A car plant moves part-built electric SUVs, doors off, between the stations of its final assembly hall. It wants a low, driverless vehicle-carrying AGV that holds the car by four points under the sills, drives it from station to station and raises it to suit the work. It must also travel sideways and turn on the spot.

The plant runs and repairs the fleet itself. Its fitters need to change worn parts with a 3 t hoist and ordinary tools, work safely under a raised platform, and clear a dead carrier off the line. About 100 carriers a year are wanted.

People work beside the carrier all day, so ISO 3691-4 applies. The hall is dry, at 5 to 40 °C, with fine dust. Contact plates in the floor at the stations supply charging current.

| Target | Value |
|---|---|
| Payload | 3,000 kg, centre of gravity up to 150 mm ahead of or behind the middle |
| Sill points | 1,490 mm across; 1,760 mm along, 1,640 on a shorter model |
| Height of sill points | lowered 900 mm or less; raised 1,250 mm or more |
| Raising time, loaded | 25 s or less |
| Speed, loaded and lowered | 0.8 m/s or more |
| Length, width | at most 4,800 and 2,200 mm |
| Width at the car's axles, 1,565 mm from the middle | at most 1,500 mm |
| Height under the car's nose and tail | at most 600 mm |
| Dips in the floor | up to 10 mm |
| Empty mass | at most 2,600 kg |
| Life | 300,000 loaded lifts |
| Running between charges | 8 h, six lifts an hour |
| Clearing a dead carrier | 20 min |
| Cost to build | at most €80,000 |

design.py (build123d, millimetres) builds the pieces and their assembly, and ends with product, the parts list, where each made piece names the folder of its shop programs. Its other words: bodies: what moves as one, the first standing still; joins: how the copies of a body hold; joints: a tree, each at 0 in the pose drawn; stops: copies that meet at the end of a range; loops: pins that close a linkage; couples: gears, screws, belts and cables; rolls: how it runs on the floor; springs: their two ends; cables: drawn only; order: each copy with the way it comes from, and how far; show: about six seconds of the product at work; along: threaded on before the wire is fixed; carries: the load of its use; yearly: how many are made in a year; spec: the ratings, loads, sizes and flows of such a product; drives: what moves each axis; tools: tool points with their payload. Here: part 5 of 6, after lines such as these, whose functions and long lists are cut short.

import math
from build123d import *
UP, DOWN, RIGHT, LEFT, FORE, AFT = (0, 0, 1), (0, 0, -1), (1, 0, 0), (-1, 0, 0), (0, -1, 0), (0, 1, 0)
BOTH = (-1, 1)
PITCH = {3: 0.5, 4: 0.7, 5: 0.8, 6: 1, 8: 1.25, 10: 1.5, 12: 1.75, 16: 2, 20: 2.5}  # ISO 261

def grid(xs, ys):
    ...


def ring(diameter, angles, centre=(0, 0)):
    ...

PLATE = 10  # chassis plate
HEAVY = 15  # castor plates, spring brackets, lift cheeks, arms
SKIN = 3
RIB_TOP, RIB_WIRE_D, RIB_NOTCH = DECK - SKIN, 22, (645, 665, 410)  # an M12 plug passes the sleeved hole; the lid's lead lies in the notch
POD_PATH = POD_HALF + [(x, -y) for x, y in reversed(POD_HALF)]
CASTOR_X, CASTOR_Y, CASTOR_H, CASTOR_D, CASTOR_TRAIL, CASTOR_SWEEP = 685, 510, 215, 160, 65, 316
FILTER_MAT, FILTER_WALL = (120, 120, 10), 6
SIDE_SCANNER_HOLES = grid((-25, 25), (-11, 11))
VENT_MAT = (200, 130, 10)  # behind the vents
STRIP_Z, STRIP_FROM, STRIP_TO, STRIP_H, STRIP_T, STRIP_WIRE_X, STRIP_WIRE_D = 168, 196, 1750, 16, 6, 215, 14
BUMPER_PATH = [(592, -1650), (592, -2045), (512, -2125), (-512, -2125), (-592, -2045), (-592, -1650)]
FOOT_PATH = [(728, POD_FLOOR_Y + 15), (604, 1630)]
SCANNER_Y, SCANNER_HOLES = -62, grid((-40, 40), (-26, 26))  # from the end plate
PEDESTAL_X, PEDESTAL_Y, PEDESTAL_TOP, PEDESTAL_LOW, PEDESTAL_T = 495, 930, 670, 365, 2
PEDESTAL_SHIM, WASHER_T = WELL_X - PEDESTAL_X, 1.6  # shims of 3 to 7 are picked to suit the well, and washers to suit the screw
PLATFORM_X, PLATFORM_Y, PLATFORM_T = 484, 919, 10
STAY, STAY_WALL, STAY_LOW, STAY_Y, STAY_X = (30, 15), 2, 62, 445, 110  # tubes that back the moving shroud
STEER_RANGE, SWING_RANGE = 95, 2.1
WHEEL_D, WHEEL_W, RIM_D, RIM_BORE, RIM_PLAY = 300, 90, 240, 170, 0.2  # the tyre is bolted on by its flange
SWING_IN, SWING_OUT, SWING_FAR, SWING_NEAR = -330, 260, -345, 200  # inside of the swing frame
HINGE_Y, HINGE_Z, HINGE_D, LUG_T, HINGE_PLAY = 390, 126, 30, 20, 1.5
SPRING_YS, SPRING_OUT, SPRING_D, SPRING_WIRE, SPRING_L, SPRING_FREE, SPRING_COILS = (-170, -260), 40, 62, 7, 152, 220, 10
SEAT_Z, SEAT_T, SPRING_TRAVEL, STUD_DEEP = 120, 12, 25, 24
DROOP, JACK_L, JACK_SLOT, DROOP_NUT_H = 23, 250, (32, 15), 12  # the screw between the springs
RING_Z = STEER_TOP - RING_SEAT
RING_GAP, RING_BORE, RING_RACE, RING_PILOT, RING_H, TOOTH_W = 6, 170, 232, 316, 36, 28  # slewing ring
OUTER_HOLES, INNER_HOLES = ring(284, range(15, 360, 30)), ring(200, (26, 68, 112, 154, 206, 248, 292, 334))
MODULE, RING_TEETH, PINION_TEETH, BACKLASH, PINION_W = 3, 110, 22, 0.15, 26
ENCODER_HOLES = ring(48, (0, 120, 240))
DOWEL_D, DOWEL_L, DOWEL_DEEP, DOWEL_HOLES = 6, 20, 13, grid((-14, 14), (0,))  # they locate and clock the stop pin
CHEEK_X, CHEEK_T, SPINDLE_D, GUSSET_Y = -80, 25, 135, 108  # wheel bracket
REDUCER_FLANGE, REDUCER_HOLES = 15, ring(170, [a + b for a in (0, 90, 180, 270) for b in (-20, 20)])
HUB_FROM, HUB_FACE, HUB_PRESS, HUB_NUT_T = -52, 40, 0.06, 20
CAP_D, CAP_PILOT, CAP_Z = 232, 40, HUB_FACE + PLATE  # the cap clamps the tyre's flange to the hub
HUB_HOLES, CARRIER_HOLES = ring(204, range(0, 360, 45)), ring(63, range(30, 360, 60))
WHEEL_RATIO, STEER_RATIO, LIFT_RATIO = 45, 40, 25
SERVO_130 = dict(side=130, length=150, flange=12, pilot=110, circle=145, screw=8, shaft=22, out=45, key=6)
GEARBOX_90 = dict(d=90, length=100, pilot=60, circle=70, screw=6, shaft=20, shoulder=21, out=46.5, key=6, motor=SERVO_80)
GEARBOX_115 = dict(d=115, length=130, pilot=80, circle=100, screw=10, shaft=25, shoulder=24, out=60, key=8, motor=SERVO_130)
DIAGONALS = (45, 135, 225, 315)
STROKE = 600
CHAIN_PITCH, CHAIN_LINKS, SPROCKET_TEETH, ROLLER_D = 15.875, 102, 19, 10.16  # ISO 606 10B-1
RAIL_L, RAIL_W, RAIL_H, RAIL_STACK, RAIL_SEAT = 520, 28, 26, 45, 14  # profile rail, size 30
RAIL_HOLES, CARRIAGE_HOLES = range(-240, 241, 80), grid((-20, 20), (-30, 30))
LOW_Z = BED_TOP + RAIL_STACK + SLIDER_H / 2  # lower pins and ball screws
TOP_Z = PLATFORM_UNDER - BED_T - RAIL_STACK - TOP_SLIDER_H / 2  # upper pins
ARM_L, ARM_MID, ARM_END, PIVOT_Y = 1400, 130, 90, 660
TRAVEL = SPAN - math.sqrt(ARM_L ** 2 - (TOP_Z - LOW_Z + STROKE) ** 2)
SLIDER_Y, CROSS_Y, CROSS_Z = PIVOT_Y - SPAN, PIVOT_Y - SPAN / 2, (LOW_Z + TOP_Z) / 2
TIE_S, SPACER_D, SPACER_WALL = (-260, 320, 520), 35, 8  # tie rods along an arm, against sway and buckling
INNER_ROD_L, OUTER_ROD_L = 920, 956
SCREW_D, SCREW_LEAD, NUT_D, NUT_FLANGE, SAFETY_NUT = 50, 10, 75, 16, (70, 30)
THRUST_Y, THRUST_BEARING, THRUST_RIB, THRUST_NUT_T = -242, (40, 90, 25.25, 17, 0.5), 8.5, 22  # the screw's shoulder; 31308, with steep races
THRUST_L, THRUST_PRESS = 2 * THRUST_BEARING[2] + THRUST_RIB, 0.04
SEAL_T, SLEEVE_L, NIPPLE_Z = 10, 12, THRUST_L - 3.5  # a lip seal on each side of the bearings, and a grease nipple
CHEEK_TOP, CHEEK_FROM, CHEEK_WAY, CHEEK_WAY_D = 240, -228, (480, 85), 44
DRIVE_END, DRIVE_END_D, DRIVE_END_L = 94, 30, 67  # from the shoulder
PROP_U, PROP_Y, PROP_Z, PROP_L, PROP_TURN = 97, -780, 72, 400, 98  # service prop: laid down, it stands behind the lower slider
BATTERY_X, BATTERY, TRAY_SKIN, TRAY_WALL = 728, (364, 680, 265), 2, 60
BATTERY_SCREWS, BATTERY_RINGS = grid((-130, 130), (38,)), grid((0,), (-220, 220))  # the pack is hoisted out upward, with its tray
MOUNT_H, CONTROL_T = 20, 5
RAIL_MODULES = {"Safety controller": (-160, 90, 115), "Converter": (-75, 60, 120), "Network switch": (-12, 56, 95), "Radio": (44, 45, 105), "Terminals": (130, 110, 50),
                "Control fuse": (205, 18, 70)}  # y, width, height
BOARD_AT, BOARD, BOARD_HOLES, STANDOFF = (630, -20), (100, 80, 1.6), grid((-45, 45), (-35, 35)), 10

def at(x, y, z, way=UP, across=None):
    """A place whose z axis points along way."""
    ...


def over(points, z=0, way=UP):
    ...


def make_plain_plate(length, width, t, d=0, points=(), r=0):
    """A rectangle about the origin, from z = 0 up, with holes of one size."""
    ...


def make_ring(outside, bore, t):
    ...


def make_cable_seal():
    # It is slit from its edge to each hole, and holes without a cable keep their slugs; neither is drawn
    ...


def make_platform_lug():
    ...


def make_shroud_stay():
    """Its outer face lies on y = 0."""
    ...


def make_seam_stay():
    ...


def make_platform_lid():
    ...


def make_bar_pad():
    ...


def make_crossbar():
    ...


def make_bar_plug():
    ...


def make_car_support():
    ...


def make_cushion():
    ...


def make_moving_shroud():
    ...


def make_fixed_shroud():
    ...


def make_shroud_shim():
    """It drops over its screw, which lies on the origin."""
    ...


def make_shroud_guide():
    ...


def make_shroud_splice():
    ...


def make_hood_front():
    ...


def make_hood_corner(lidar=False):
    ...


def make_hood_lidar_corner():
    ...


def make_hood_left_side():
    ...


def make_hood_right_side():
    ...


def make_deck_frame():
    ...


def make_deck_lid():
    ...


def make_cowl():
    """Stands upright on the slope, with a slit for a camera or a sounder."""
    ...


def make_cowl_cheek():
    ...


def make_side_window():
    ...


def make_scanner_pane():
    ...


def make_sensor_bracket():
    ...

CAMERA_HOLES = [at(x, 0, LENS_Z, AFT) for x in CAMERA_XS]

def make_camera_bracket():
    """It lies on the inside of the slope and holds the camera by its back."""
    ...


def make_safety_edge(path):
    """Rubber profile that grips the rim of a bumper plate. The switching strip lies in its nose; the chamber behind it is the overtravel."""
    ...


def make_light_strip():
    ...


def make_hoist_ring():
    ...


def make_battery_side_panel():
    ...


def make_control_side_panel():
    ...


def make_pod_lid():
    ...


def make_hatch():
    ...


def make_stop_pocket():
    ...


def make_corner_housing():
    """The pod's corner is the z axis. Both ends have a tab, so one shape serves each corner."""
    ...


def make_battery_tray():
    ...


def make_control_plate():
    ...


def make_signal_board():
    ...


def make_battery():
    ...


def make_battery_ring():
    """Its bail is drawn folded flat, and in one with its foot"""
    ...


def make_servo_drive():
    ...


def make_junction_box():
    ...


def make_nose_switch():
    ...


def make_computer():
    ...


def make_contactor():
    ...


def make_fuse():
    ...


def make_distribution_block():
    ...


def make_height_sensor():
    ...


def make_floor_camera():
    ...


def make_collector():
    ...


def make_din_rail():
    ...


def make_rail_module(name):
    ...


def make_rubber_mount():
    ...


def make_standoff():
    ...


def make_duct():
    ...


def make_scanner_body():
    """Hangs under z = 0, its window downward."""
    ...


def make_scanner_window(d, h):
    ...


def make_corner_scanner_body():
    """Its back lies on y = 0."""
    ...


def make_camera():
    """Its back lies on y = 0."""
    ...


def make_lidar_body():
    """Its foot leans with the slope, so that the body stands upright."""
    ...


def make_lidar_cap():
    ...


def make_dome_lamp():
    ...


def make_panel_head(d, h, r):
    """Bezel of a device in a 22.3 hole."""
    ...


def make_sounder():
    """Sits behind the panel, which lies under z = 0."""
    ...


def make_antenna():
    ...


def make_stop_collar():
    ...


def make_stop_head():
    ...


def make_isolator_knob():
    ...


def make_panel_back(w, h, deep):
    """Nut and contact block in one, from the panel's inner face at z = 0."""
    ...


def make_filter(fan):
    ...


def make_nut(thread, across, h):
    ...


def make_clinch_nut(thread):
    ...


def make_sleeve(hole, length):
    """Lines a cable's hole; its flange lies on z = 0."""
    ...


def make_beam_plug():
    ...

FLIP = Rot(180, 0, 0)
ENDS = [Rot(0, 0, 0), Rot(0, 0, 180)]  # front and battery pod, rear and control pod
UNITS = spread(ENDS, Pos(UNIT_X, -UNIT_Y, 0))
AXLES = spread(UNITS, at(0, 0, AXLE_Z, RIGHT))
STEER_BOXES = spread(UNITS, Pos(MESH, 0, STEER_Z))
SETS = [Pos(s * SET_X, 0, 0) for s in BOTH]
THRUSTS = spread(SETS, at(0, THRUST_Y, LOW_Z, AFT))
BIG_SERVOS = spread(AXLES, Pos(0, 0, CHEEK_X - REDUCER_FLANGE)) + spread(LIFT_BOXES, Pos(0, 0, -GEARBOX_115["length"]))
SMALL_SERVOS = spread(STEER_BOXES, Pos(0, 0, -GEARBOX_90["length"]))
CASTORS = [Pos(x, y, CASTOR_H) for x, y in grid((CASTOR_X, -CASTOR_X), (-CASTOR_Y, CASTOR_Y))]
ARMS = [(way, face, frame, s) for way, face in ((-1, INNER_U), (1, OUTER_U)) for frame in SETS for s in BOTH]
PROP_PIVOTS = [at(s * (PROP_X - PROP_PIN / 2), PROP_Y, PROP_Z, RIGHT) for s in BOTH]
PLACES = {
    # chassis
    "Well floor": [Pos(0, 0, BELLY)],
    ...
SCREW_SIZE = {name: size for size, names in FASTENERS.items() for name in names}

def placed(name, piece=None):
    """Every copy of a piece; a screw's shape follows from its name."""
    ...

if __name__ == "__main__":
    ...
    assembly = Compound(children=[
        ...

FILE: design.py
        *placed("Platform lug", make_platform_lug()),  # Platform lug
        *placed("Shroud stay", make_shroud_stay()),  # Shroud stay
        *placed("Seam stay", make_seam_stay()),  # Seam stay
        *placed("Platform lid", make_platform_lid()),  # Platform lid
        *placed("Platform lid screw"),  # Platform lid screw
        *placed("Bar pad", make_bar_pad()),  # Bar pad
        *placed("Crossbar", make_crossbar()),  # Crossbar
        *placed("Crossbar screw"),  # Crossbar screw
        *placed("Bar plug", make_bar_plug()),  # Bar plug
        *placed("Car support", make_car_support()),  # Car support
        *placed("Support screw"),  # Support screw
        *placed("Cushion", make_cushion()),  # Cushion
        *placed("Moving shroud", make_moving_shroud()),  # Moving shroud
        *placed("Moving shroud screw"),  # Moving shroud screw
        *placed("Stay screw"),  # Stay screw
        *placed("Fixed shroud", make_fixed_shroud()),  # Fixed shroud
        *placed("Clinch nut", make_clinch_nut(6)),  # Clinch nut
        *placed("Shroud shim", make_shroud_shim()),  # Shroud shim
        *placed("Shroud washer", make_ring(12, 6.4, WASHER_T)),  # Shroud washer
        *placed("Fixed shroud screw"),  # Fixed shroud screw
        *placed("Shroud splice", make_shroud_splice()),  # Shroud splice
        *placed("Splice screw"),  # Splice screw
        *placed("Shroud guide", make_shroud_guide()),  # Shroud guide
        *placed("Shroud guide screw"),  # Shroud guide screw
        *placed("Deck frame", make_deck_frame()),  # Deck frame
        *placed("Deck frame screw"),  # Deck frame screw
        *placed("Hood front", make_hood_front()),  # Hood front
        *placed("Hood corner", make_hood_corner()),  # Hood corner
        *placed("Hood lidar corner", make_hood_lidar_corner()),  # Hood lidar corner
        *placed("Hood left side", make_hood_left_side()),  # Hood left side
        *placed("Hood right side", make_hood_right_side()),  # Hood right side
        *placed("Deck lid", make_deck_lid()),  # Deck lid
        *placed("Deck lid screw"),  # Deck lid screw
        *placed("Hoist ring", make_hoist_ring()),  # Hoist ring
        *placed("Cowl", make_cowl()),  # Cowl
        *placed("Cowl cheek", make_cowl_cheek()),  # Cowl cheek
        *placed("Side window", make_side_window()),  # Side window
        *placed("Side window screw"),  # Side window screw
        *placed("Window nut", make_clinch_nut(4)),  # Window nut
        *placed("Antenna", make_antenna()),  # Antenna
        *placed("Scanner pane", make_scanner_pane()),  # Scanner pane
        *placed("Scanner pane screw"),  # Scanner pane screw
        *placed("Scanner pane nut", make_nut(5, 8, 4.7)),  # Scanner pane nut
        *placed("Light strip", make_light_strip()),  # Light strip
        *placed("Dome lamp", make_dome_lamp()),  # Dome lamp
        *placed("Lamp nut", make_nut(30, 36, 6)),  # Lamp nut
        *placed("Lidar body", make_lidar_body()),  # Lidar body
        *placed("Lidar cap", make_lidar_cap()),  # Lidar cap
        *placed("Sounder", make_sounder()),  # Sounder
        *placed("Sounder screw"),  # Sounder screw
        *placed("Stop collar", make_stop_collar()),  # Stop collar
        *placed("Stop head", make_stop_head()),  # Stop head
        *placed("Stop contacts", make_panel_back(30, 38, 46)),  # Stop contacts
        *placed("Nose edge", make_safety_edge(BUMPER_PATH)),  # Nose edge
        *placed("Foot edge", make_safety_edge(FOOT_PATH[::-1])),  # Foot edge
        *placed("Pod edge", make_safety_edge(POD_PATH)),  # Pod edge
        *placed("Battery side panel", make_battery_side_panel()),  # Battery side panel
        *placed("Control side panel", make_control_side_panel()),  # Control side panel
        *placed("Side panel screw"),  # Side panel screw
        *placed("Pod lid", make_pod_lid()),  # Pod lid
        *placed("Pod lid screw"),  # Pod lid screw
        *placed("Hatch", make_hatch()),  # Hatch
        *placed("Hatch screw"),  # Hatch screw
        *placed("Hatch nut", make_clinch_nut(4)),  # Hatch nut
        *placed("Pendant socket", make_panel_head(34, 14, 3)),  # Pendant socket
        *placed("Pendant socket nut", make_nut(22, 27, 5)),  # Pendant socket nut
        *placed("Stop pocket", make_stop_pocket()),  # Stop pocket
        *placed("Stop pocket screw"),  # Stop pocket screw
        *placed("Stop pocket nut", make_clinch_nut(4)),  # Stop pocket nut
        *placed("Vent mat", make_plain_plate(*VENT_MAT, r=4)),  # Vent mat
        *placed("White button", make_panel_head(30, 13, 3)),  # White button
        *placed("Red button", make_panel_head(30, 13, 3)),  # Red button
        *placed("Button contacts", make_panel_back(30, 38, 46)),  # Button contacts
        *placed("Isolator knob", make_isolator_knob()),  # Isolator knob
        *placed("Isolator", make_panel_back(70, 70, 72)),  # Isolator
        *placed("Corner housing", make_corner_housing()),  # Corner housing
        *placed("Corner housing screw"),  # Corner housing screw
        *placed("Corner housing nut", make_clinch_nut(4)),  # Corner housing nut
        *placed("Filter fan", make_filter(True)),  # Filter fan
        *placed("Exit filter", make_filter(False)),  # Exit filter
        *placed("Fan mat", make_plain_plate(*FILTER_MAT)),  # Fan mat
        *placed("Exit mat", make_plain_plate(*FILTER_MAT)),  # Exit mat
        *placed("Filter screw"),  # Filter screw
        *placed("Sensor bracket", make_sensor_bracket()),  # Sensor bracket
        *placed("Sensor bracket screw"),  # Sensor bracket screw
        *placed("Scanner body", make_scanner_body()),  # Scanner body
        *placed("Scanner window", make_scanner_window(104, 56)),  # Scanner window
        *placed("Scanner screw"),  # Scanner screw
        *placed("Camera", make_camera()),  # Camera
        *placed("Camera screw"),  # Camera screw
        *placed("Camera bracket", make_camera_bracket()),  # Camera bracket
        *placed("Camera bracket screw"),  # Camera bracket screw
        *placed("Corner scanner body", make_corner_scanner_body()),  # Corner scanner body
        *placed("Corner scanner window", make_scanner_window(64, 48)),  # Corner scanner window
        *placed("Corner scanner screw"),  # Corner scanner screw
        *placed("Floor camera", make_floor_camera()),  # Floor camera
        *placed("Height sensor", make_height_sensor()),  # Height sensor
        *placed("Floor sensor screw"),  # Floor sensor screw
        *placed("Charge collector", make_collector()),  # Charge collector
        *placed("Collector screw"),  # Collector screw
        *placed("Battery tray", make_battery_tray()),  # Battery tray
        *placed("Battery tray screw"),  # Battery tray screw
        *placed("Battery", make_battery()),  # Battery
        *placed("Battery screw"),  # Battery screw
        *placed("Battery ring", make_battery_ring()),  # Battery ring
        *placed("Servo drive", make_servo_drive()),  # Servo drive
        *placed("Servo drive screw"),  # Servo drive screw
        *placed("Junction box", make_junction_box()),  # Junction box
        *placed("Junction box screw"),  # Junction box screw
        *placed("Nose switch", make_nose_switch()),  # Nose switch
        *placed("Charge contactor", make_contactor()),  # Charge contactor
        *placed("Charge fuse", make_fuse()),  # Charge fuse
        *placed("Charge gear screw"),  # Charge gear screw
        *placed("Cable duct", make_duct()),  # Cable duct
        *placed("Cable duct screw"),  # Cable duct screw
        *placed("Rib sleeve", make_sleeve(RIB_WIRE_D, PLATE)),  # Rib sleeve
        *placed("Beam plug", make_beam_plug()),  # Beam plug
        *placed("Wall sleeve", make_sleeve(RIB_WIRE_D, SKIN)),  # Wall sleeve
        *placed("Cable seal", make_cable_seal()),  # Cable seal
        *placed("Motor sleeve", make_sleeve(CHEEK_WAY_D, HEAVY)),  # Motor sleeve
        *placed("Strip sleeve", make_sleeve(STRIP_WIRE_D, SKIN)),  # Strip sleeve
        *placed("Rubber mount", make_rubber_mount()),  # Rubber mount
        *placed("Control plate", make_control_plate()),  # Control plate
        *placed("Control plate screw"),  # Control plate screw
        *placed("DIN rail", make_din_rail()),  # DIN rail
        *placed("DIN rail screw"),  # DIN rail screw
        *placed("Safety controller", make_rail_module("Safety controller")),  # Safety controller
        *placed("Converter", make_rail_module("Converter")),  # Converter
        *placed("Network switch", make_rail_module("Network switch")),  # Network switch
        *placed("Radio", make_rail_module("Radio")),  # Radio
        *placed("Terminals", make_rail_module("Terminals")),  # Terminals
        *placed("Control fuse", make_rail_module("Control fuse")),  # Control fuse
        *placed("Vehicle controller", make_computer()),  # Vehicle controller
        *placed("Contactor", make_contactor()),  # Contactor
        *placed("Main fuse", make_fuse()),  # Main fuse
        *placed("Distribution block", make_distribution_block()),  # Distribution block
        *placed("Control gear screw"),  # Control gear screw
        *placed("Standoff", make_standoff()),  # Standoff
        *placed("Signal board", make_signal_board()),  # Signal board
        *placed("Signal board screw"),  # Signal board screw
    ])


# ---------------------------------------------------------------- the product: pieces
BLUE, GREY, DARK, ZINC = "#1454b4 paint", "#8d9092 paint", "#2b2d30 paint", "zinc steel"
S355, S235 = "structural steel S355", "mild steel S235"
WELL = ["Bulkhead", "Side beam"]
CHASSIS = ["Divider", "Drive tray", "End plate", "Hinge lug", "Bracket block", "Eye block", "Pod floor", "Pod rib", "Arch cover", "Castor wall", "Castor plate", "Runner", "Foot plate",
           "Torque tube", "Tube cap", "Lamp wall", "Scanner wall", "Pod end", "Bumper plate"]
SIDE_PANELS = ["Battery side panel", "Control side panel"]
LEDGES = ["Side ledge", "End ledge"]
LIFT_FRAME = ["Well floor", "Lower bed", "Thrust plate", "Motor seat", "Lift cheek", "Floor rib", "Shoe lug", "Prop lug", "Rest post", "Post cap"]
SWING_FRAME = ["Swing top", "Swing side", "Swing wall", "Spring seat"]
WHEEL_BRACKET = ["Steering plate", "Wheel cheek", "Gusset"]
PLATFORM = ["Platform plate", "Upper bed", "Platform lug", "Inner rib", "Outer rib", "End rib"]
STAYS = ["Shroud stay", "Seam stay"]
HOOD = ["Deck frame", "Hood front", "Hood corner", "Hood lidar corner", "Hood left side", "Hood right side"]
MADE = [
    (S355, BLUE, WELL + CHASSIS + LEDGES + LIFT_FRAME),
    (S235, BLUE, HOOD + ["Cowl", "Cowl cheek", "Hatch"]),
    ("aluminium 5052-H32", BLUE, SIDE_PANELS + ["Pod lid"]),
    (S355, DARK, SWING_FRAME + WHEEL_BRACKET + ["Spring bracket", "Scissor arm", "Inner spacer", "Outer spacer", "Inner tie tube", "Outer tie tube"]),
    (S355, GREY, PLATFORM + ["Bar pad", "Crossbar"]),
    (S235, GREY, STAYS + ["Platform lid", "Moving shroud", "Fixed shroud"]),
    (S355, "#e0b81c paint", ["Service prop"]),
    (S235, DARK, ["Sensor bracket", "Camera bracket"]),
    (S235, ZINC, ["Switch bracket", "Control plate", "Cable tunnel", "Shroud splice", "Shroud shim", "Guide cradle"]),
    (S355, ZINC, ["Drive cap", "End block", "Shoe clamp"]),
    ("steel C45", "blackened steel", ["Wheel hub", "Thrust housing", "Lower slider", "Upper slider", "Spring guide", "Stop pin"]),
    ("alloy steel 42CrMo4", "blackened steel", ["Hinge pin"]),
    ("alloy steel 42CrMo4", "ground steel", ["Short pin", "Long pin", "Stub pin"]),
    ("case-hardening steel 16MnCr5", "steel", ["Pinion"]),
    ("spring steel", DARK, ["Suspension spring"]),
    ("stainless steel 304", "stainless steel", ["Battery tray"]),
    ("aluminium 6061-T6", BLUE, ["Deck lid"]),
    ("aluminium 6061-T6", "#e0b81c paint", ["Car support"]),
    ("rubber NBR", "black rubber", ["Cushion", "Cable seal"]),
    ("acetal (POM)", "white plastic", ["Encoder gear", "Chain shoe", "Shroud guide", "Loop tray"]),
    ("acrylic", "#1a2230 plastic", ["Side window"]),
    ("acrylic", "clear", ["Scanner pane"]),
    ("PA12", BLUE, ["Stop pocket"]),
    ("PA12", "white plastic", ["Cable guide"]),
    (S235, "#e4e6e8 paint", ["Corner housing"]),
    ("FR4", "green", ["Signal board"]),
]


def threads(d, depth, places, male=False, pitch=None):
    return [{"male": male, "d": d, "pitch": pitch or PITCH[d], "from": [round(v, 3) for v in p.position], "to": [round(v, 3) for v in (p * Pos(0, 0, -depth)).position]} for p in places]


def neck(d, length):
    """The threaded neck of a device that goes through a panel."""
    return threads(d, length, [at(0, 0, 0)], True, 1.5)


def gearbox_threads(g):
    return threads(g["screw"], 18, over(ring(g["circle"], DIAGONALS))) + threads(g["motor"]["screw"], 16, over(ring(g["motor"]["circle"], DIAGONALS), -g["length"], DOWN))


STEEL, RACE, ALUMINIUM = ("steel", "steel"), ("bearing steel", "ground steel"), ("aluminium", "aluminium")
MOTOR_BLACK, BLACK, LIGHT, WHITE, RED, YELLOW = ("aluminium", "black paint"), *[("PA6", f"{colour} plastic") for colour in ("black", "#b9bcbf", "white", "red", "#e8c21a")]
RUBBER, BACK_NUT = ("rubber EPDM", "black rubber"), threads(22, 8, [at(0, 0, 0)], pitch=1.5)
FLEECE = ("polyester fleece", "#d5d7d8 plastic")
# What is sold as one unit: for each of its parts the material and finish, the grams, and its threads.
BOUGHT = {
    "heavy twin-wheel swivel castor, 160 x 50 polyurethane, trail 65, plate 200 x 160, 1600 kg": {
        "Castor top": (STEEL, 2700), "Castor fork": (STEEL, 4600), "Castor wheels": (("polyurethane on cast iron", "#7a3a18 plastic"), 7400)},
    "flanged composite bush 30 x 34 x 22, flange 42": {"Hinge bush": (("bronze and PTFE on steel", "bronze"), 38)},
    "flanged composite bush 40 x 44 x 16, flange 53": {"Arm bush": (("bronze and PTFE on steel", "bronze"), 42)},
    "hex flange nut DIN 6923 M12": {"Droop nut": (STEEL, 21, threads(12, DROOP_NUT_H, [at(0, 0, DROOP_NUT_H)]))},
    "hex head screw ISO 4017 M12 x 250, 8.8, fully threaded": {"Droop screw": (STEEL, 195, threads(12, JACK_L, [at(0, 0, 0)], True))},

    "shoulder screw ISO 7379, 16 x 25, M12": {"Prop screw": (STEEL, 89, threads(12, 18, [at(0, 0, 0)], True))},
    "shim ring DIN 988, 40 x 50 x 1.5": {"Arm shim": (STEEL, 8), "Circlip shim": (STEEL, 8)},
    "end washer 6.4 x 25 x 1.5": {"Pinion washer": (STEEL, 5)},
    "four-point ball slewing ring 170 x 336 x 42, 110 external teeth, module 3, sealed": {
        "Slewing ring outer": (RACE, 10300, threads(10, 25, over(OUTER_HOLES, RING_H))),
        "Slewing ring inner": (RACE, 5700, threads(10, 25, over(INNER_HOLES, 0, DOWN)))},
    f"planetary gearbox size 90, {STEER_RATIO}:1, 110 N m": {
        "Steering gearbox case": (STEEL, 2200, gearbox_threads(GEARBOX_90)), "Steering gearbox sun": (STEEL, 220),
        "Steering gearbox output": (STEEL, 900, threads(6, 18, [at(0, 0, GEARBOX_90["out"])]))},
    f"planetary gearbox size 115, {LIFT_RATIO}:1, 260 N m": {
        "Lift gearbox case": (STEEL, 5200, gearbox_threads(GEARBOX_115)), "Lift gearbox sun": (STEEL, 320), "Lift gearbox output": (STEEL, 2100)},
    f"planetary wheel reducer {WHEEL_RATIO}:1, 450 N m, with spindle 120": {
        "Reducer case": (STEEL, 7400, threads(8, REDUCER_FLANGE, over(ring(SERVO_130["circle"], DIAGONALS), CHEEK_X - REDUCER_FLANGE, DOWN))
                         + threads(120, HUB_NUT_T, [at(0, 0, CAP_Z - 3)], True, 2)),
        "Reducer sun": (STEEL, 330), "Reducer carrier": (STEEL, 3700, threads(10, 18, over(CARRIER_HOLES, WHEEL_W / 2)))},
    "servo motor frame 80, 48 V 750 W, 2.4 N m, 3000 rpm, with encoder": {
        "Steering stator": (MOTOR_BLACK, 1900), "Steering rotor": (STEEL, 900), "Steering motor encoder": (BLACK, 120)},
    "servo motor frame 130, 48 V 1500 W, 4.8 N m, 3000 rpm, with 24 V spring brake 12 N m and encoder": {
        "Servo stator": (MOTOR_BLACK, 5200), "Servo rotor": (STEEL, 2700), "Servo brake": (STEEL, 1300), "Brake disc": (STEEL, 150), "Servo encoder": (BLACK, 120)},
    "multi-turn absolute encoder 58 mm, shaft 10, 24 V CANopen": {
        "Angle encoder body": (ALUMINIUM, 260, threads(4, 9, over(ENCODER_HOLES))), "Angle encoder shaft": (STEEL, 60)},
    "inductive limit switch M12, 24 V": {
        "Limit switch": (("brass", "nickel"), 25, threads(12, 22, [at(0, 0, 0)], True, 1)), "Limit switch nut": (("brass", "nickel"), 4, threads(12, 4, [at(0, 0, 4)], pitch=1))},
    "tapered roller bearing 120 x 165 x 29 (32924)": {"Hub bearing cup": (RACE, 420), "Hub bearing cone": (RACE, 1160)},
    "tapered roller bearing 40 x 90 x 25.25 (31308)": {"Thrust bearing cup": (RACE, 215), "Thrust bearing cone": (RACE, 505)},
    "rotary shaft seal 50 x 90 x 10, NBR": {"Thrust seal": (("rubber NBR", "black rubber"), 60)},
    "hardened and ground seal sleeve 40 x 50 x 12": {"Seal sleeve": (RACE, 66)},
    "grease nipple DIN 71412 A, M6": {"Grease nipple": (STEEL, 3, threads(6, 5.5, [at(0, 0, 0)], True))},
    "BEARING 6205": {"End bearing outer": (RACE, 90), "End bearing inner": (RACE, 40)},
    "slotted lock nut M120 x 2, 145 x 20, with a locking screw": {"Hub lock nut": (STEEL, 760, threads(120, HUB_NUT_T, [at(0, 0, HUB_NUT_T)], pitch=2))},
    "precision lock nut M40 x 1.5, 65 x 22, with locking pins, 210 kN": {"Thrust lock nut": (STEEL, 300, threads(40, THRUST_NUT_T, [at(0, 0, THRUST_NUT_T)], pitch=1.5))},
    "rotary shaft seal 135 x 165 x 12, NBR": {"Hub seal": (("rubber NBR", "black rubber"), 110)},
    "bolt-on tyre 300 x 90, polyurethane on a flanged steel rim, bore 240, 2000 kg": {"Tyre": (("polyurethane on steel", "#7a3a18 plastic"), 7500)},
    "profile rail and carriage 30, long, 520 long, 47.3 kN": {"Rail": (RACE, 2320), "Carriage": (RACE, 1160, threads(8, 12, over(CARRIAGE_HOLES, RAIL_STACK)))},
    "ball screw 50 x 10 with nut and safety nut, 560 long, 98 kN": {
        "Ball screw": (RACE, 9300, threads(40, DRIVE_END - THRUST_L - SLEEVE_L + 2, [at(0, 0, DRIVE_END)], True, 1.5)), "Ball nut": (RACE, 2500),
        "Safety nut": (STEEL, 430)},
    "parallel key DIN6885 A 8 x 7 x 63, steel C45": {"Key": (STEEL, 27)},
    "sprocket 10B-1, 19 teeth, bore 30, keyway 8": {"Sprocket": (STEEL, 800, threads(6, 14, [at(31, 0, 17.5, RIGHT)]))},
    "jaw coupling size 28, bores 30 and 25 with keyways, 160 N m, 320 peak": {"Coupling": (STEEL, 1500, threads(6, 15, [at(32.5, 0, 15, RIGHT)]))},
    f"roller chain 10B-1, simplex, {CHAIN_LINKS} pitches": {"Chain": (STEEL, 1540)},
    "circlip DIN 471 for a 40 shaft": {"Circlip": (("spring steel", "blackened steel"), 6)},
    "plug for tube 100 x 60": {"Bar plug": (("LDPE", "#d5d7d8 plastic"), 40)},
    "swivel hoist ring M20, 2500 kg": {"Hoist ring": (("steel", "#3a3c40 paint"), 880, threads(20, 36, [at(0, 0, 0)], True))},
    "swivel hoist ring M10, 400 kg, low": {"Battery ring": (("steel", "#3a3c40 paint"), 240, threads(10, 15, [at(0, 0, 0)], True))},
    "LED light strip 24 V 12 W in silicone sleeve 16 x 6, self-adhesive": {"Light strip": (("silicone", "#d9e2e6 plastic"), 90)},
    "LED dome lamp 24 V 3 W, M30 neck": {"Dome lamp": (WHITE, 110, neck(30, 14))},
    "hex lock nut M30x1.5, 36 across flats, 6 high": {"Lamp nut": (BLACK, 4, threads(30, 6, [at(0, 0, 6)], pitch=1.5))},
    "navigation lidar, Ethernet with power, 7 W, on a 30 degree foot, M30 neck": {"Lidar body": (BLACK, 260, neck(30, 14)), "Lidar cap": (LIGHT, 40)},
    "flanged sounder 24 V 1 W, 95 dB": {"Sounder": (BLACK, 30)},
    "emergency stop button 22 mm with a 58 mm collar, 24 V, 2 NC": {"Stop collar": (("PA6", "#d9d4b8 plastic"), 18, neck(22, 12)), "Stop head": (RED, 14), "Stop contacts": (BLACK, 32, BACK_NUT)},
    "push button 22 mm, 24 V": {"White button": (WHITE, 14, neck(22, 12)), "Red button": (RED, 14, neck(22, 12)), "Button contacts": (BLACK, 28, BACK_NUT)},
    "battery isolator switch 60 V 250 A, flat handle, 22 mm central fixing": {"Isolator knob": (BLACK, 80, neck(22, 12)), "Isolator": (BLACK, 420, BACK_NUT)},
    "panel socket 22 mm for the hand pendant, 8 poles, with cap": {"Pendant socket": (BLACK, 25, neck(22, 12)), "Pendant socket nut": (BLACK, 4, threads(22, 5, [at(0, 0, 5)], pitch=1.5))},
    "safety contact edge 46 x 24, 8k2, switches within 4 mm, 30 mm overtravel, 2040 long": {"Nose edge": (RUBBER, 1280)},
    "safety contact edge 46 x 24, 8k2, switches within 4 mm, 30 mm overtravel, 840 long": {"Foot edge": (RUBBER, 510)},
    "safety contact edge 46 x 24, 8k2, switches within 4 mm, 30 mm overtravel, 1870 long": {"Pod edge": (RUBBER, 1180)},
    "filter mat G3, 200 x 130 x 10, in a self-adhesive frame": {"Vent mat": (FLEECE, 15)},
    "filter fan 24 V 6 W with hood and mat, cut-out 125": {"Filter fan": (("ABS", "#8f9294 plastic"), 620), "Fan mat": (FLEECE, 5)},
    "exit filter with hood and mat, cut-out 125": {"Exit filter": (("ABS", "#8f9294 plastic"), 300), "Exit mat": (FLEECE, 5)},
    "safety laser scanner 24 V 7 W, 275 degrees, 5.5 m": {"Scanner body": (YELLOW, 950, threads(5, 10, over(SCANNER_HOLES))), "Scanner window": (BLACK, 200)},
    "compact safety laser scanner 24 V 4 W, 275 degrees, 3 m": {
        "Corner scanner body": (YELLOW, 520, threads(5, 9, [at(x, 0, z, FORE) for x, z in SIDE_SCANNER_HOLES])), "Corner scanner window": (BLACK, 120)},
    "depth camera, 87 x 58 degrees, Ethernet with power, 4 W": {"Camera": (MOTOR_BLACK, 80, threads(4, 8, CAMERA_HOLES))},
    "floor code camera, Ethernet with power, 5 W": {"Floor camera": (BLACK, 350)},
    "laser distance sensor 24 V 2 W, absolute, 2 m": {"Height sensor": (BLACK, 300)},
    "charge collector 60 V 60 A, two retracting shoes": {"Charge collector": (BLACK, 2600)},
    "LiFePO4 battery 51.2 V 280 Ah with management and its data port, fuse, protection and thermistors": {
        "Battery": (("steel", DARK), 120000, threads(8, 14, [at(x, s * BATTERY[1] / 2, z - TRAY_SKIN, (0, s, 0)) for s in BOTH for x, z in BATTERY_SCREWS])
                    + threads(10, 18, over(BATTERY_RINGS, BATTERY[2])))},
    "servo drive 48 V 40 A, 100 A peak, with safe torque off and brake output": {"Servo drive": (ALUMINIUM, 1300)},
    "safe I/O node 24 V, IP67, on the safety bus, ten M12 and M8 sockets": {"Junction box": (BLACK, 260)},
    "Ethernet switch 24 V, IP67, four M12 ports, two with power": {"Nose switch": (BLACK, 300)},
    "DC contactor 48 V 100 A, coil 24 V": {"Charge contactor": (BLACK, 480)},
    "fuse 80 V 80 A in its holder": {"Charge fuse": (BLACK, 180)},
    "slit cable sleeve with a flange, for a hole 14 x 3": {"Strip sleeve": (RUBBER, 1)},
    "ribbed blanking plug for a hole 32 x 10": {"Beam plug": (RUBBER, 5)},
    "ribbed cable sleeve with a flange, for a hole 22 x 3": {"Wall sleeve": (RUBBER, 1.5)},
    "ribbed cable sleeve with a flange, for a hole 22 x 10": {"Rib sleeve": (RUBBER, 2.5)},
    "ribbed cable sleeve with a flange, for a hole 44 x 15": {"Motor sleeve": (RUBBER, 6)},
    "cable duct 44 x 44, 820 long": {"Cable duct": (("PVC", "grey plastic"), 290)},
    "rubber buffer mount 30 x 20 M8, stud and tapped hole": {"Rubber mount": (("rubber NR on steel", "black rubber"), 45, threads(8, 16, [at(0, 0, 0)], True) + threads(8, 10, [at(0, 0, MOUNT_H)]))},
    "top-hat rail EN 60715 35 x 7.5, 460 long": {"DIN rail": (("steel", ZINC), 150)},
    "safety controller 24 V 6 W with two safety bus ports, clips on a top-hat rail": {"Safety controller": (YELLOW, 520)},
    "DC converter 48 V to 24 V 20 A, clips on a top-hat rail": {"Converter": (ALUMINIUM, 950)},
    "Ethernet switch 24 V 12 W, five ports, one with power, clips on a top-hat rail": {"Network switch": (LIGHT, 380)},
    "WLAN client 24 V 6 W, clips on a top-hat rail": {"Radio": (LIGHT, 400)},
    "flat WLAN antenna 2.4 and 5 GHz, self-adhesive": {"Antenna": (BLACK, 45)},
    "fused terminal strip 24 V, clips on a top-hat rail": {"Terminals": (LIGHT, 300)},
    "fuse 80 V 20 A in a holder that clips on a top-hat rail": {"Control fuse": (LIGHT, 70)},
    "fanless vehicle computer 24 V 35 W": {"Vehicle controller": (ALUMINIUM, 1900)},
    "DC contactor 48 V 250 A, coil 24 V, with precharge": {"Contactor": (BLACK, 650)},
    "fuse 80 V 160 A in its holder": {"Main fuse": (BLACK, 200)},
    "two-pole distribution block 250 A with two fuses 63 A": {"Distribution block": (LIGHT, 480)},
    "brass standoff M3 x 10 with a stud": {
        "Standoff": (("brass", "brass"), 2, threads(3, 6, [at(0, 0, 0)], True) + threads(3, 7, [at(0, 0, STANDOFF)]))},
}
STANDARD = {"Inner tie rod": f"ROD M16x{INNER_ROD_L}", "Outer tie rod": f"ROD M16x{OUTER_ROD_L}", "Tie nut": "ISO7040 M16", "Scanner pane nut": "ISO4032 M5", "Clinch nut": "CLINCH M6",
            "Shroud washer": "ISO7089 M6", "Stop pin dowel": f"ISO2338 {DOWEL_D}x{DOWEL_L}"}
STANDARD.update({name: "CLINCH M4" for name in ("Window nut", "Hatch nut", "Stop pocket nut", "Corner housing nut")})
STANDARD.update({name: f"{kind} M{d}x{length}" for name, (kind, d, length) in SCREW_SIZE.items()})

PIECES = {name: {"folder": name.lower().replace(" ", "_"), "material": material, "finish": finish} for material, finish, names in MADE for name in names}
PIECES["Spring seat"]["threads"] = threads(12, SEAT_T, [at(0, 0, SEAT_T)])  # for the droop screw
PIECES.update({name: {"bought": size} for name, size in STANDARD.items()})
for unit, parts in BOUGHT.items():
    for name, ((material, finish), grams, *tapped) in parts.items():
        PIECES[name] = {"bought": unit, "material": material, "finish": finish, "grams": grams, **({"threads": tapped[0]} if tapped else {})}


# ---------------------------------------------------------------- the product: bodies, joins and joints
def copies(name, part=0, parts=1):
    """The names of a piece's copies, or of one of several equal shares of them."""
    n = len(PLACES[name]) // parts
    return [f"{name}-{i + 1}" for i in range(part * n, (part + 1) * n)]


def shares(names, part=0, parts=1):
    return [copy for name in names for copy in copies(name, part, parts)]


def place_of(copy):
    name, number = copy.rsplit("-", 1)
    return PLACES[name][int(number) - 1]


def spot(place, *offset):
    return [round(v, 4) for v in (place * Pos(*offset or (0, 0, 0))).position]


def heading(place, way=UP):
    return [round(v, 5) + 0 for v in (place * Pos(way)).position - place.position]


def paired(a, b, how="weld"):
    """Joins the copies of a, in their order, to those of b."""
    a, b = [copies(c) if isinstance(c, str) else c for c in (a, b)]
    n = max(len(a), len(b))
    return [[a[i * len(a) // n], b[i * len(b) // n], how] for i in range(n)]


def crossed(a, b):
    return [[p, q, "weld"] for p in copies(a) for q in copies(b)]


def hinge(name, base, place, **more):
    return {"name": name, "type": "hinge", "on": base, "moves": name, "at": spot(place), "axis": heading(place), **more}


SERVO = ["Servo stator", "Servo brake", "Servo encoder", "Servo rotor", "Brake disc"]
SWITCH = ["Switch bracket", "Switch bracket screw", "Limit switch", "Limit switch nut"]
CABLE_GUIDE = ["Stop pin dowel", "Stop pin", "Stop pin screw", "Guide cradle", "Cradle screw", "Cable guide", "Cable guide screw"]
END_NAMES, SET_NAMES = ("front", "rear"), ("right", "left")
CLIPS = ["Circlip shim", "Circlip"]
RINGS = CLIPS + ["Arm shim"]
BODIES, JOINTS, COUPLES, LOOPS, STOPS_MET, SPRINGS_HELD, DRIVEN = {"frame": copies("Side beam")}, [], [], [], [], [], []

for k, end in enumerate(END_NAMES):
    swing, steer, wheel, pinion = [f"{end} {link}" for link in ("swing", "steer", "wheel", "pinion")]
    BODIES[swing] = shares(SWING_FRAME + ["Hinge pin", "Hinge screw", "Slewing ring outer", "Outer ring screw", "Droop nut", "Droop screw", "Loop tray", "Loop tray screw"], k, 2) + shares(SWITCH, k, 3)
    BODIES[steer] = shares(WHEEL_BRACKET + CABLE_GUIDE + ["Slewing ring inner", "Inner ring screw", "Steering gearbox case", "Steering gearbox screw", "Steering stator",
                                            "Steering motor encoder", "Steering motor screw", "Angle encoder body", "Angle encoder screw", "Reducer case", "Reducer screw", "Hub bearing cone",
                                            "Hub lock nut"], k, 2) + shares(SERVO[:3] + ["Servo screw"], k, 4)
    BODIES[wheel] = shares(["Wheel hub", "Tyre", "Hub bearing cup", "Hub seal", "Drive cap", "Drive cap screw", "Wheel screw", "Reducer carrier"], k, 2)
    BODIES[f"{end} drive rotor"] = shares(SERVO[3:], k, 4) + copies("Reducer sun", k, 2)
    BODIES[pinion] = shares(["Steering gearbox output", "Pinion", "Pinion washer", "Pinion screw"], k, 2)
    BODIES[f"{end} steer rotor"] = shares(["Steering rotor", "Steering gearbox sun"], k, 2)
    BODIES[f"{end} encoder"] = shares(["Angle encoder shaft", "Encoder gear", "Encoder set screw"], k, 2)
    JOINTS += [hinge(swing, "frame", UNITS[k] * at((SWING_IN + SWING_OUT) / 2, HINGE_Y, HINGE_Z, RIGHT), range=[-SWING_RANGE, SWING_RANGE]),
               hinge(steer, swing, UNITS[k] * Pos(0, 0, RING_Z + 24), range=[-STEER_RANGE, STEER_RANGE]),
               hinge(wheel, steer, AXLES[k]), hinge(f"{end} drive rotor", steer, BIG_SERVOS[k]),
               hinge(pinion, steer, STEER_BOXES[k]), hinge(f"{end} steer rotor", steer, SMALL_SERVOS[k]), hinge(f"{end} encoder", steer, PLACES["Angle encoder shaft"][k])]
    n = k + 1
    COUPLES += [{"follows": f"{end} drive rotor", "drive": wheel, "ratio": WHEEL_RATIO, "between": [f"Reducer sun-{n}", f"Reducer carrier-{n}"], "unit": True},
                {"follows": pinion, "drive": steer, "ratio": RING_TEETH / PINION_TEETH, "between": [f"Pinion-{n}", f"Slewing ring outer-{n}"], "planet": True},
                {"follows": f"{end} encoder", "drive": steer, "ratio": RING_TEETH / PINION_TEETH, "between": [f"Encoder gear-{n}", f"Slewing ring outer-{n}"], "planet": True},
                {"follows": f"{end} steer rotor", "drive": pinion, "ratio": STEER_RATIO, "between": [f"Steering gearbox sun-{n}", f"Steering gearbox output-{n}"], "unit": True}]
    STOPS_MET += [{"joint": swing, "at": -SWING_RANGE, "between": [f"Spring seat-{2 * k + 1}", f"Spring guide-{4 * k + 2}"]},
                  {"joint": swing, "at": SWING_RANGE, "between": [f"Droop nut-{2 * k + 1}", f"Spring bracket-{2 * k + 1}"]}]
    SPRINGS_HELD += [{"copy": c, "from": [swing, spot(place_of(c))], "to": ["frame", spot(place_of(c), 0, 0, SPRING_L)]} for c in copies("Suspension spring", k, 2)]
    DRIVEN += [{"joint": steer, "by": [f"Steering stator-{n}", f"Steering rotor-{n}"], "rated": 400, "peak": 800, "speed": 45},
               {"joint": wheel, "by": [f"Servo stator-{n}", f"Servo rotor-{n}"], "rated": 190, "peak": 400, "speed": 344, "brake": True}]

for k, place in enumerate(CASTORS):
    fork, wheels = f"castor {k + 1} swivel", f"castor {k + 1} wheel"
    BODIES[fork], BODIES[wheels] = copies("Castor fork", k, 4), copies("Castor wheels", k, 4)
    JOINTS += [hinge(fork, "frame", place * Pos(0, 0, -20)), hinge(wheels, fork, PLACES["Castor wheels"][k])]

BODIES["platform"] = (shares(PLATFORM + STAYS + ["Platform lid", "Platform lid screw", "Bar pad", "Crossbar", "Crossbar screw", "Bar plug", "Car support", "Support screw", "Cushion",
                                         "Moving shroud", "Moving shroud screw", "Stay screw"]) + shares(["Rail", "Rail screw", "Long pin"], 1, 2) + shares(RINGS, 3, 5))
BODIES["inner arms"] = shares(["Scissor arm", "Arm bush", "Tie nut", "Long pin"], 0, 2) + shares(["Inner spacer", "Inner tie tube", "Inner tie rod"]) + shares(RINGS, 2, 5)
BODIES["outer arms"] = shares(["Scissor arm", "Arm bush", "Tie nut"], 1, 2) + shares(["Outer spacer", "Outer tie tube", "Outer tie rod"])
JOINTS += [{"name": "lift", "type": "slide", "on": "frame", "moves": "platform", "at": [0, 0, PEDESTAL_TOP], "axis": list(UP), "range": [0, STROKE]},
           hinge("inner arms", "frame", at(0, PIVOT_Y, LOW_Z, RIGHT)), hinge("outer arms", "inner arms", at(0, CROSS_Y, CROSS_Z, RIGHT))]
LOOPS += [{"between": ["outer arms", "platform"], "at": [0, PIVOT_Y, TOP_Z], "axis": list(RIGHT)}]
STOPS_MET += [{"joint": "lift", "at": 0, "between": ["Inner rib-1", "Post cap-3"]}]
# Two like motors drive the lift, and one is named. The forces are those of both with the scissors folded, the speed is the stroke's mean
DRIVEN += [{"joint": "lift", "by": ["Servo stator-3", "Servo rotor-3"], "rated": 38000, "peak": 76000, "speed": 32, "brake": True}]

for k, hand in enumerate(SET_NAMES):
    lower, upper, screw, rotor, prop = [f"{hand} {link}" for link in ("lower slider", "upper slider", "ball screw", "lift rotor", "prop")]
    BODIES[lower] = shares(["Lower slider", "Lower slider screw", "Stub pin", "Ball nut", "Safety nut", "Ball nut screw"], k, 2) + copies("Carriage", k, 4) + shares(RINGS, 8 + k, 10)
    BODIES[upper] = shares(["Upper slider", "Upper slider screw"], k, 2) + shares(["Carriage", "Short pin"], 2 + k, 4) + shares(RINGS, 2 + k, 10)
    BODIES[screw] = shares(["Ball screw", "Thrust bearing cone", "Seal sleeve", "Thrust lock nut", "End bearing inner", "Key", "Sprocket", "Coupling", "Set screw", "Lift gearbox output"], k, 2)
    BODIES[rotor] = shares(SERVO[3:], 2 + k, 4) + copies("Lift gearbox sun", k, 2)
    JOINTS += [{"name": name, "type": "slide", "on": base, "moves": name, "at": spot(SETS[k], 0, SLIDER_Y, z), "axis": list(AFT), "range": [0, round(TRAVEL, 1)]}
               for name, base, z in ((lower, "frame", LOW_Z), (upper, "platform", TOP_Z))]
    JOINTS += [hinge(screw, "frame", THRUSTS[k] * Pos(0, 0, THRUST_L / 2)), hinge(rotor, "frame", BIG_SERVOS[2 + k] * FLIP)]
    BODIES[prop] = copies("Service prop", k, 2)
    JOINTS += [hinge(prop, "frame", PROP_PIVOTS[k], range=[-PROP_TURN, 0], after={"lift": STROKE}, holds_by="hand")]
    STOPS_MET += [{"joint": prop, "at": turn, "between": [*BODIES[prop], "Well floor-1"]} for turn in (-PROP_TURN, 0)]
    LOOPS += [{"between": [arms, slider], "at": spot(SETS[k], 0, SLIDER_Y, z), "axis": list(RIGHT)} for arms, slider, z in (("outer arms", lower, LOW_Z), ("inner arms", upper, TOP_Z))]
    n = k + 1
    COUPLES += [{"follows": screw, "drive": lower, "ratio": -360 / SCREW_LEAD, "between": [f"Ball screw-{n}", f"Ball nut-{n}"], "unit": True},
                {"follows": rotor, "drive": screw, "ratio": LIFT_RATIO, "between": [f"Lift gearbox sun-{n}", f"Lift gearbox output-{n}"], "unit": True}]
COUPLES += [{"follows": "left ball screw", "drive": "right ball screw", "ratio": 1, "between": ["Sprocket-2", "Sprocket-1"], "belt": "Chain-1"}]  # keeps the two sets in step

WELDED = [(name, "Well floor") for name in LIFT_FRAME[1:-1]] + [("Side ledge", copies("Side beam")[::-1]), ("End ledge", "Bulkhead"), ("Lift cheek", "Motor seat")]
WELDED += [(name, "Side beam") for name in ("Pod floor", "Runner", "Pod rib", "Castor plate", "Pod end", "Foot plate", "Torque tube", "Tube cap")] + [(name, "Pod floor") for name in ("Runner", "Pod rib", "Pod end")]
WELDED += [("Torque tube", [f"Pod rib-{n}" for n in (2, 4, 6, 8)]), ("Tube cap", "Torque tube")]
WELDED += [(name, "Pod floor") for name in ("Arch cover", "Castor wall", "Lamp wall", "Scanner wall")] + [("Arch cover", [f"Pod rib-{n}" for n in (2, 1, 3, 4, 8, 7, 5, 6)])]
WELDED += [("Castor wall", "Pod rib"), ("Lamp wall", copies("Pod rib")[1::4]), ("Scanner wall", copies("Pod rib")[3::4])]  # their other seams are caulked
WELDED += [("Lift cheek", "Thrust plate"), ("Post cap", "Rest post"), ("Divider", "Bulkhead"), ("Divider", "End plate"), ("Drive tray", "Divider"), ("Drive tray", copies("Side beam")[::-1]),
           ("Hinge lug", "Bulkhead"), (copies("Bracket block", 0, 4) + copies("Bracket block", 2, 4), "Divider"),
           (copies("Bracket block", 1, 4) + copies("Bracket block", 3, 4), "Side beam"), (copies("Eye block")[::2], "Side beam"),
           (copies("Eye block")[1::2], copies("Side beam")[::-1]), ("Castor plate", "Pod rib"), ("Bumper plate", "End plate"),
           ("Swing side", "Swing top"), (copies("Swing wall")[::2], "Swing top"), ("Swing wall", "Swing side"), ("Swing wall", [f"Swing side-{n}" for n in (2, 1, 4, 3)]),
           ("Spring seat", "Swing side"),
           ("Wheel cheek", "Steering plate"), ("Gusset", "Steering plate"), ("Gusset", "Wheel cheek"),
           ("Hood corner", "Hood front"), ("Hood corner", "Hood right side"), ("Hood lidar corner", "Hood front"), ("Hood lidar corner", "Hood left side"),
           ("Cowl cheek", "Cowl"), *[(copies("Cowl")[i::3], name) for i, name in enumerate(("Hood front", "Hood left side", "Hood right side"))]]
WELDED += [(name, "Platform plate") for name in PLATFORM[1:]] + [(name, "Deck frame") for name in HOOD[1:]]
WELDED += [(copies("Shroud stay", 0, 2), "Outer rib"), ("Seam stay", "Outer rib"), (copies("Shroud stay", 1, 2), "End rib")]
PRESSED = [("Hinge bush", "Hinge lug"), ("Arm bush", "Scissor arm"), ("Stub pin", "Lower slider"), ("Hub bearing cup", "Wheel hub"), ("Hub seal", "Wheel hub"), ("Thrust seal", "Thrust housing"),
           ("Thrust bearing cup", "Thrust housing"), ("End bearing inner", "Ball screw"), ("Clinch nut", "Fixed shroud"), ("Bar plug", "Crossbar"),
           ("Window nut", [f"Hood {hand} side-{n}" for n in (1, 2) for hand in ("left", "right")]), ("Hatch nut", "Pod lid"), ("Stop pocket nut", shares(SIDE_PANELS)),
           ("Corner housing nut", "Corner housing"), ("Rib sleeve", [f"Pod rib-{n}" for n in (2, 4, 6, 8)]),
           ("Motor sleeve", copies("Lift cheek")[1:3]), ("Strip sleeve", "Hood front"), ("Wall sleeve", "Scanner wall"), ("Beam plug", "Side beam"), ("Stop pin dowel", "Steering plate")]
# Edges and light strips are stuck on with their own adhesive tape; a light strip also sticks to the hood's corner and side
GLUED = [("Cushion", "Car support"), ("Light strip", "Hood front"), ("Antenna", copies("Side window")[1::2]),
         ("Nose edge", "Bumper plate"), ("Foot edge", "Foot plate"), ("Pod edge", "Pod floor"), ("Vent mat", shares(SIDE_PANELS)), ("Cable seal", "Pod end")]
JOINS = [join for how, pairs in (("weld", WELDED), ("press", PRESSED), ("glue", GLUED)) for a, b in pairs for join in paired(a, b, how)]
JOINS += [join for a, b in (("Bulkhead", "Side beam"), ("End plate", "Side beam"), ("Bumper plate", "Side beam"), ("End rib", "Outer rib"), ("End rib", "Inner rib")) for join in crossed(a, b)]
JOINS += [[f"Floor rib-{i}", f"Lift cheek-{j}", "weld"] for i, j in grid((1, 2), (2, 3))] + [[f"{name}-1", "DIN rail-1", "snap"] for name in RAIL_MODULES]
JOINS += paired(copies("Circlip")[:16], copies("Short pin") + copies("Long pin"), "snap") + paired(copies("Circlip", 4, 5), "Stub pin", "snap")


# ---------------------------------------------------------------- the product: order of assembly
def fit(names, way=UP, travel=60, share=(0, 1), own=True):
    """Brings copies in along one of their own axes. The parts of a unit are joined by '+'."""
    steps = {}
    for unit in zip(*[copies(name, *share) for name in names.split(" + ")]):
        steps.setdefault(tuple(heading(place_of(unit[0]), way) if own else way), []).extend(unit)
    return [{"put": put, "from": list(direction), "travel": travel} for direction, put in steps.items()]


def thread_in(name, way, travel, share, *moves):
    """As fit, with further moves that lead out of the vehicle."""
    return [{"put": step["put"], "path": [[travel * v for v in step["from"]], *map(list, moves)]} for step in fit(name, way, travel, share)]


def fit_all(names, share=(0, 1), travel=60):
    return [step for name in names for step in fit(name, UP, travel, share)]


def lower_in(names, share=(0, 1), travel=700):
    return [step for name in names for step in fit(name, UP, travel, share, own=False)]


def group(name, steps, *moves):
    """Built aside, and put in; the moves lead from its place outward."""
    if len(moves) > 1:
        return [{"group": name, "steps": steps}, {"put": ["@" + name], "path": [list(move) for move in moves]}]
    return [{"group": name, "steps": steps}, {"put": ["@" + name], "from": list(Vector(moves[0]).normalized()), "travel": Vector(moves[0]).length}]


def device(front, back, share):
    return fit(front, UP, 30, share) + fit(back, DOWN, 30, share)


def switches(part):
    share = (part, 3)
    return fit_all(SWITCH[:2], share) + fit("Limit switch", UP, 32, share) + fit("Limit switch nut", UP, 30, share)


def servo(part):
    return fit(" + ".join(SERVO), DOWN, 70, (part, 4)) + fit("Servo screw", UP, 40, (part, 4))


def drive_unit(k):
    one, end = (k, 2), END_NAMES[k]
    wheel = fit_all(["Wheel hub", "Hub bearing cup"], one, 110) + fit("Hub bearing cone", UP, 60, (2 * k, 4)) + fit("Hub seal", DOWN, 30, one)
    steps = fit("Steering plate", share=one) + fit("Wheel cheek", DOWN, 100, one, False) + fit("Gusset", DOWN, 100, one) + fit_all(CABLE_GUIDE[:3], one)
    steps += fit("Slewing ring outer + Slewing ring inner", UP, 100, one) + fit("Inner ring screw", share=one)
    steps += fit("Reducer case + Reducer carrier + Reducer sun", DOWN, 170, one) + fit("Reducer screw", share=one)
    steps += group(f"{end} wheel", wheel, heading(AXLES[k], (0, 0, 130))) + fit("Hub bearing cone", UP, 60, (2 * k + 1, 4)) + fit("Hub lock nut", share=one)
    steps += fit("Tyre", UP, 110, one) + fit_all(["Drive cap", "Drive cap screw", "Wheel screw"], one) + servo(k)
    steps += fit("Steering gearbox case + Steering gearbox output + Steering gearbox sun", DOWN, 70, one) + fit("Steering gearbox screw", share=one)
    steps += fit("Steering stator + Steering rotor + Steering motor encoder", DOWN, 60, one) + fit_all(["Steering motor screw", "Pinion", "Pinion washer", "Pinion screw"], one)
    steps += fit("Angle encoder body + Angle encoder shaft", DOWN, 60, one) + fit_all(["Angle encoder screw", "Encoder gear", "Encoder set screw"], one)
    frame = fit("Swing top", share=one) + [step for name in SWING_FRAME[1:] for step in fit(name, DOWN, 300, one, False)]
    steps += group(f"{end} swing frame", frame, (0, 0, 350)) + fit_all(["Outer ring screw", "Loop tray", "Loop tray screw"] + CABLE_GUIDE[3:], one) + switches(k) + fit("Suspension spring", UP, 200, one)
    for i in (2 * k, 2 * k + 1):
        steps += group(f"spring bridge {i + 1}", fit("Spring bracket", share=(i, 4)) + fit("Spring guide", DOWN, 60, (i, 4)) + fit("Guide screw", share=(i, 4)), (0, 0, 260))
    steps += [step for i in (2 * k, 2 * k + 1) for step in group(f"droop stop {i + 1}", fit("Droop screw", share=(i, 4)) + fit("Droop nut", DOWN, 260, (i, 4)), (0, 0, 260))]
    # In and out from above; the step aside clears the rim of the deck's opening.
    return group(f"{end} drive unit", steps, (0, 0, 110), heading(ENDS[k], (-12, 0, 0)), (0, 0, 400)) + fit_all(["Hinge pin", "Hinge screw", "Spring bracket screw"], one)


def lift_drive(k):
    """The gearbox's screws are driven through the thrust plate's bore, before the ball screw fills it."""
    one, hand = (k, 2), SET_NAMES[k]
    motor = fit("Lift gearbox case + Lift gearbox output + Lift gearbox sun", DOWN, 70, one) + servo(2 + k)
    steps = group(f"{hand} gearmotor", motor, (0, 70, 0), (0, 0, 500)) + fit("Lift gearbox screw", UP, 40, one)
    housing = fit_all(["Thrust housing", "Thrust bearing cup"], one) + fit("Thrust bearing cone", UP, 50, (2 * k, 4)) + fit("Thrust seal", DOWN, 30, (2 * k, 4))
    screw = fit_all(["Lower slider", "Stub pin"], one) + fit("Ball screw + Ball nut + Safety nut", DOWN, 750, one) + fit("Ball nut screw", share=one)
    screw += fit("End bearing outer + End bearing inner", UP, 30, one) + group(f"{hand} thrust housing", housing, (0, 190, 0)) + fit("Thrust bearing cone", UP, 135, (2 * k + 1, 4))
    screw += fit("Seal sleeve", UP, 110, one) + fit("Thrust seal", DOWN, 110, (2 * k + 1, 4)) + fit("Thrust lock nut", UP, 100, one)
    screw += fit("Key", RIGHT, 20, one) + fit_all(["Sprocket", "Coupling", "Set screw"], one, 80)
    steps += group(f"{hand} screw unit", screw, (0, -250, 0), (0, 0, 600))
    steps += [{"put": [copy], "path": [[0, -70, 0], [40 if n == 1 else 5, 0, 0], [0, 0, 300]]} for n, copy in enumerate(copies("Thrust housing screw", *one))]  # the lowest lies under the ball screw
    steps += fit("Grease nipple", UP, 40, one)
    return steps + fit("Lower slider screw", UP, 130, one) + fit_all(["End block", "End block screw"], one, 40)


def scissors():
    """The inner arms are tied into a frame first; each outer arm is hung on its stub pin."""
    arms = [fit("Scissor arm", UP, 60, (i, 8)) + fit("Arm bush", DOWN, 30, (i, 8)) for i in range(8)]
    inner = group("arm 1", arms[0], (0, 0, 200)) + lower_in(["Inner spacer"], (0, 2), 200) + group("arm 2", arms[1], (100, 0, 0)) + lower_in(["Inner tie tube"], travel=200)
    inner += group("arm 3", arms[2], (100, 0, 0)) + lower_in(["Inner spacer"], (1, 2), 200) + group("arm 4", arms[3], (100, 0, 0))
    steps = group("inner arms", inner + fit("Inner tie rod", UP, 1000) + fit("Tie nut", UP, 25, (0, 2)), (0, 0, 600)) + lower_in(["Arm shim"], (0, 5), 150)
    for k, outside in enumerate((DOWN, UP)):
        steps += fit("Short pin", outside, 260, (k, 4))
    steps += fit_all(CLIPS, (0, 5), 30) + fit("Arm shim", UP, 40, (4, 5))
    for i, (_, _, _, s) in list(enumerate(ARMS))[4:]:
        steps += group(f"arm {i + 1}", arms[i], (s * 90, 0, 0), (0, 600, 190), (0, 0, 600))
    steps += fit_all(CLIPS, (4, 5), 20) + lower_in(["Arm shim"], (2, 5), 150)
    for k, outside in enumerate((DOWN, UP)):
        steps += fit("Long pin", outside, 290, (k, 4))
    steps += fit_all(CLIPS, (2, 5), 30)
    low = copies("Outer spacer")[::len(TIE_S)]  # these slide in under the inner arms
    steps += [{"put": low, "path": [[0, -520, 0], [0, 0, 400]]}, {"put": [c for c in shares(["Outer spacer", "Outer tie tube"]) if c not in low], "from": list(UP), "travel": 400}]
    return steps + fit("Outer tie rod", UP, 1000) + fit("Tie nut", UP, 25, (1, 2))


def lift():
    """Welded, machined, built and run on a stand of its own, then lowered into the well."""
    steps = lower_in(LIFT_FRAME) + fit("Motor sleeve", travel=25) + lower_in(["Floor camera", "Height sensor", "Charge collector"]) + fit_all(["Floor sensor screw", "Collector screw"])
    steps += fit("Junction box", share=(6, 7)) + fit("Junction box screw", share=(6, 9)) + switches(2) + fit_all(["Cable tunnel", "Cable tunnel screw"])
    steps += fit_all(["Rail", "Rail screw"], (0, 2)) + fit("Carriage", FORE, 150, (0, 2)) + lift_drive(0) + lift_drive(1) + [{"put": ["Chain-1"], "in_place": "threaded"}]
    steps += fit("Chain shoe", DOWN, 40) + fit_all(["Shoe clamp", "Chain shoe screw"], travel=40)
    steps += scissors() + lower_in(["Service prop"]) + thread_in("Prop screw", UP, 48, (0, 1), (0, -6, 0), (0, 0, 600))
    return group("lift", steps, (0, 0, 700)) + fit("Lift frame screw")


def platform():
    steps = fit("Platform plate") + [step for name in PLATFORM[1:] for step in fit(name, DOWN, 150, own=False)] + fit("Shroud stay", DOWN) + fit("Seam stay", DOWN)
    steps += fit_all(["Rail", "Rail screw"], (1, 2)) + fit("Carriage", AFT, 150, (1, 2))
    steps = group("platform", steps + fit("Upper slider", DOWN) + fit("Upper slider screw", UP, 120), (0, 0, 700))
    steps += [{"put": copies("Arm shim", part, 5), "path": [[0, 0, -100], [0, s * 60, 0]]} for part, s in ((1, -1), (3, 1))]
    for k, outside in enumerate((DOWN, UP)):
        steps += fit("Short pin", outside, 300, (2 + k, 4)) + fit("Long pin", outside, 320, (2 + k, 4))
    for part, s in ((1, -1), (3, 1)):
        steps += [step for name in CLIPS for step in thread_in(name, UP, 130, (part, 5), (0, 0, -40), (0, s * 500, 0))]
    steps += lower_in(["Moving shroud"]) + fit("Moving shroud screw", travel=20)
    for copy in copies("Stay screw"):  # a side stay's screw comes up through the castor's empty housing, the others down through pod and bay
        out, rise = (CASTOR_X - PLATFORM_X, -250) if round(abs(place_of(copy).position.Y)) == STAY_Y else (60, 600)
        steps += [{"put": [copy], "path": [heading(place_of(copy), (0, 0, out)), [0, 0, rise]]}]
    for k, end in enumerate(END_NAMES):
        steps += group(f"{end} shroud", fit_all(["Fixed shroud", "Clinch nut", "Shroud guide", "Shroud guide screw"], (k, 2)), (0, 0, 350))
    steps += lower_in(["Shroud splice", "Shroud shim"], travel=320) + fit("Splice screw") + fit("Shroud washer", share=(0, 2)) + fit("Shroud washer", share=(1, 2))
    return steps + fit_all(["Fixed shroud screw", "Platform lid", "Platform lid screw"])


def electrics():
    gear = fit_all(["Control plate", "DIN rail", "DIN rail screw", *RAIL_MODULES, "Vehicle controller", "Contactor", "Main fuse", "Distribution block", "Control gear screw", "Standoff",
                    "Signal board", "Signal board screw"])
    steps = fit("Rubber mount") + group("control gear", gear, (0, 0, 400)) + fit("Control plate screw")
    steps += group("battery", fit_all(["Battery tray", "Battery", "Battery screw", "Battery ring"], travel=100), (0, 0, 450)) + fit("Battery tray screw")
    steps += [step for i in range(6) for step in fit("Junction box", share=(i, 7))] + fit("Nose switch") + [step for i in (0, 1, 2, 3, 4, 5, 7, 8) for step in fit("Junction box screw", share=(i, 9))]
    steps += fit_all(["Charge contactor", "Charge fuse", "Charge gear screw"])
    steps += fit_all(["Servo drive", "Servo drive screw"]) + fit("Cable duct", RIGHT) + fit("Cable duct screw")
    for k, end in enumerate(END_NAMES):
        one = (k, 2)
        sensor = fit("Sensor bracket", share=one) + fit("Scanner body + Scanner window", DOWN, 60, one) + fit("Scanner screw", share=one)
        steps += group(f"{end} scanner", sensor, heading(ENDS[k], (0, -200, 0))) + fit("Sensor bracket screw", share=one)
    return steps + fit("Corner scanner body + Corner scanner window", RIGHT, 120) + fit("Corner scanner screw")
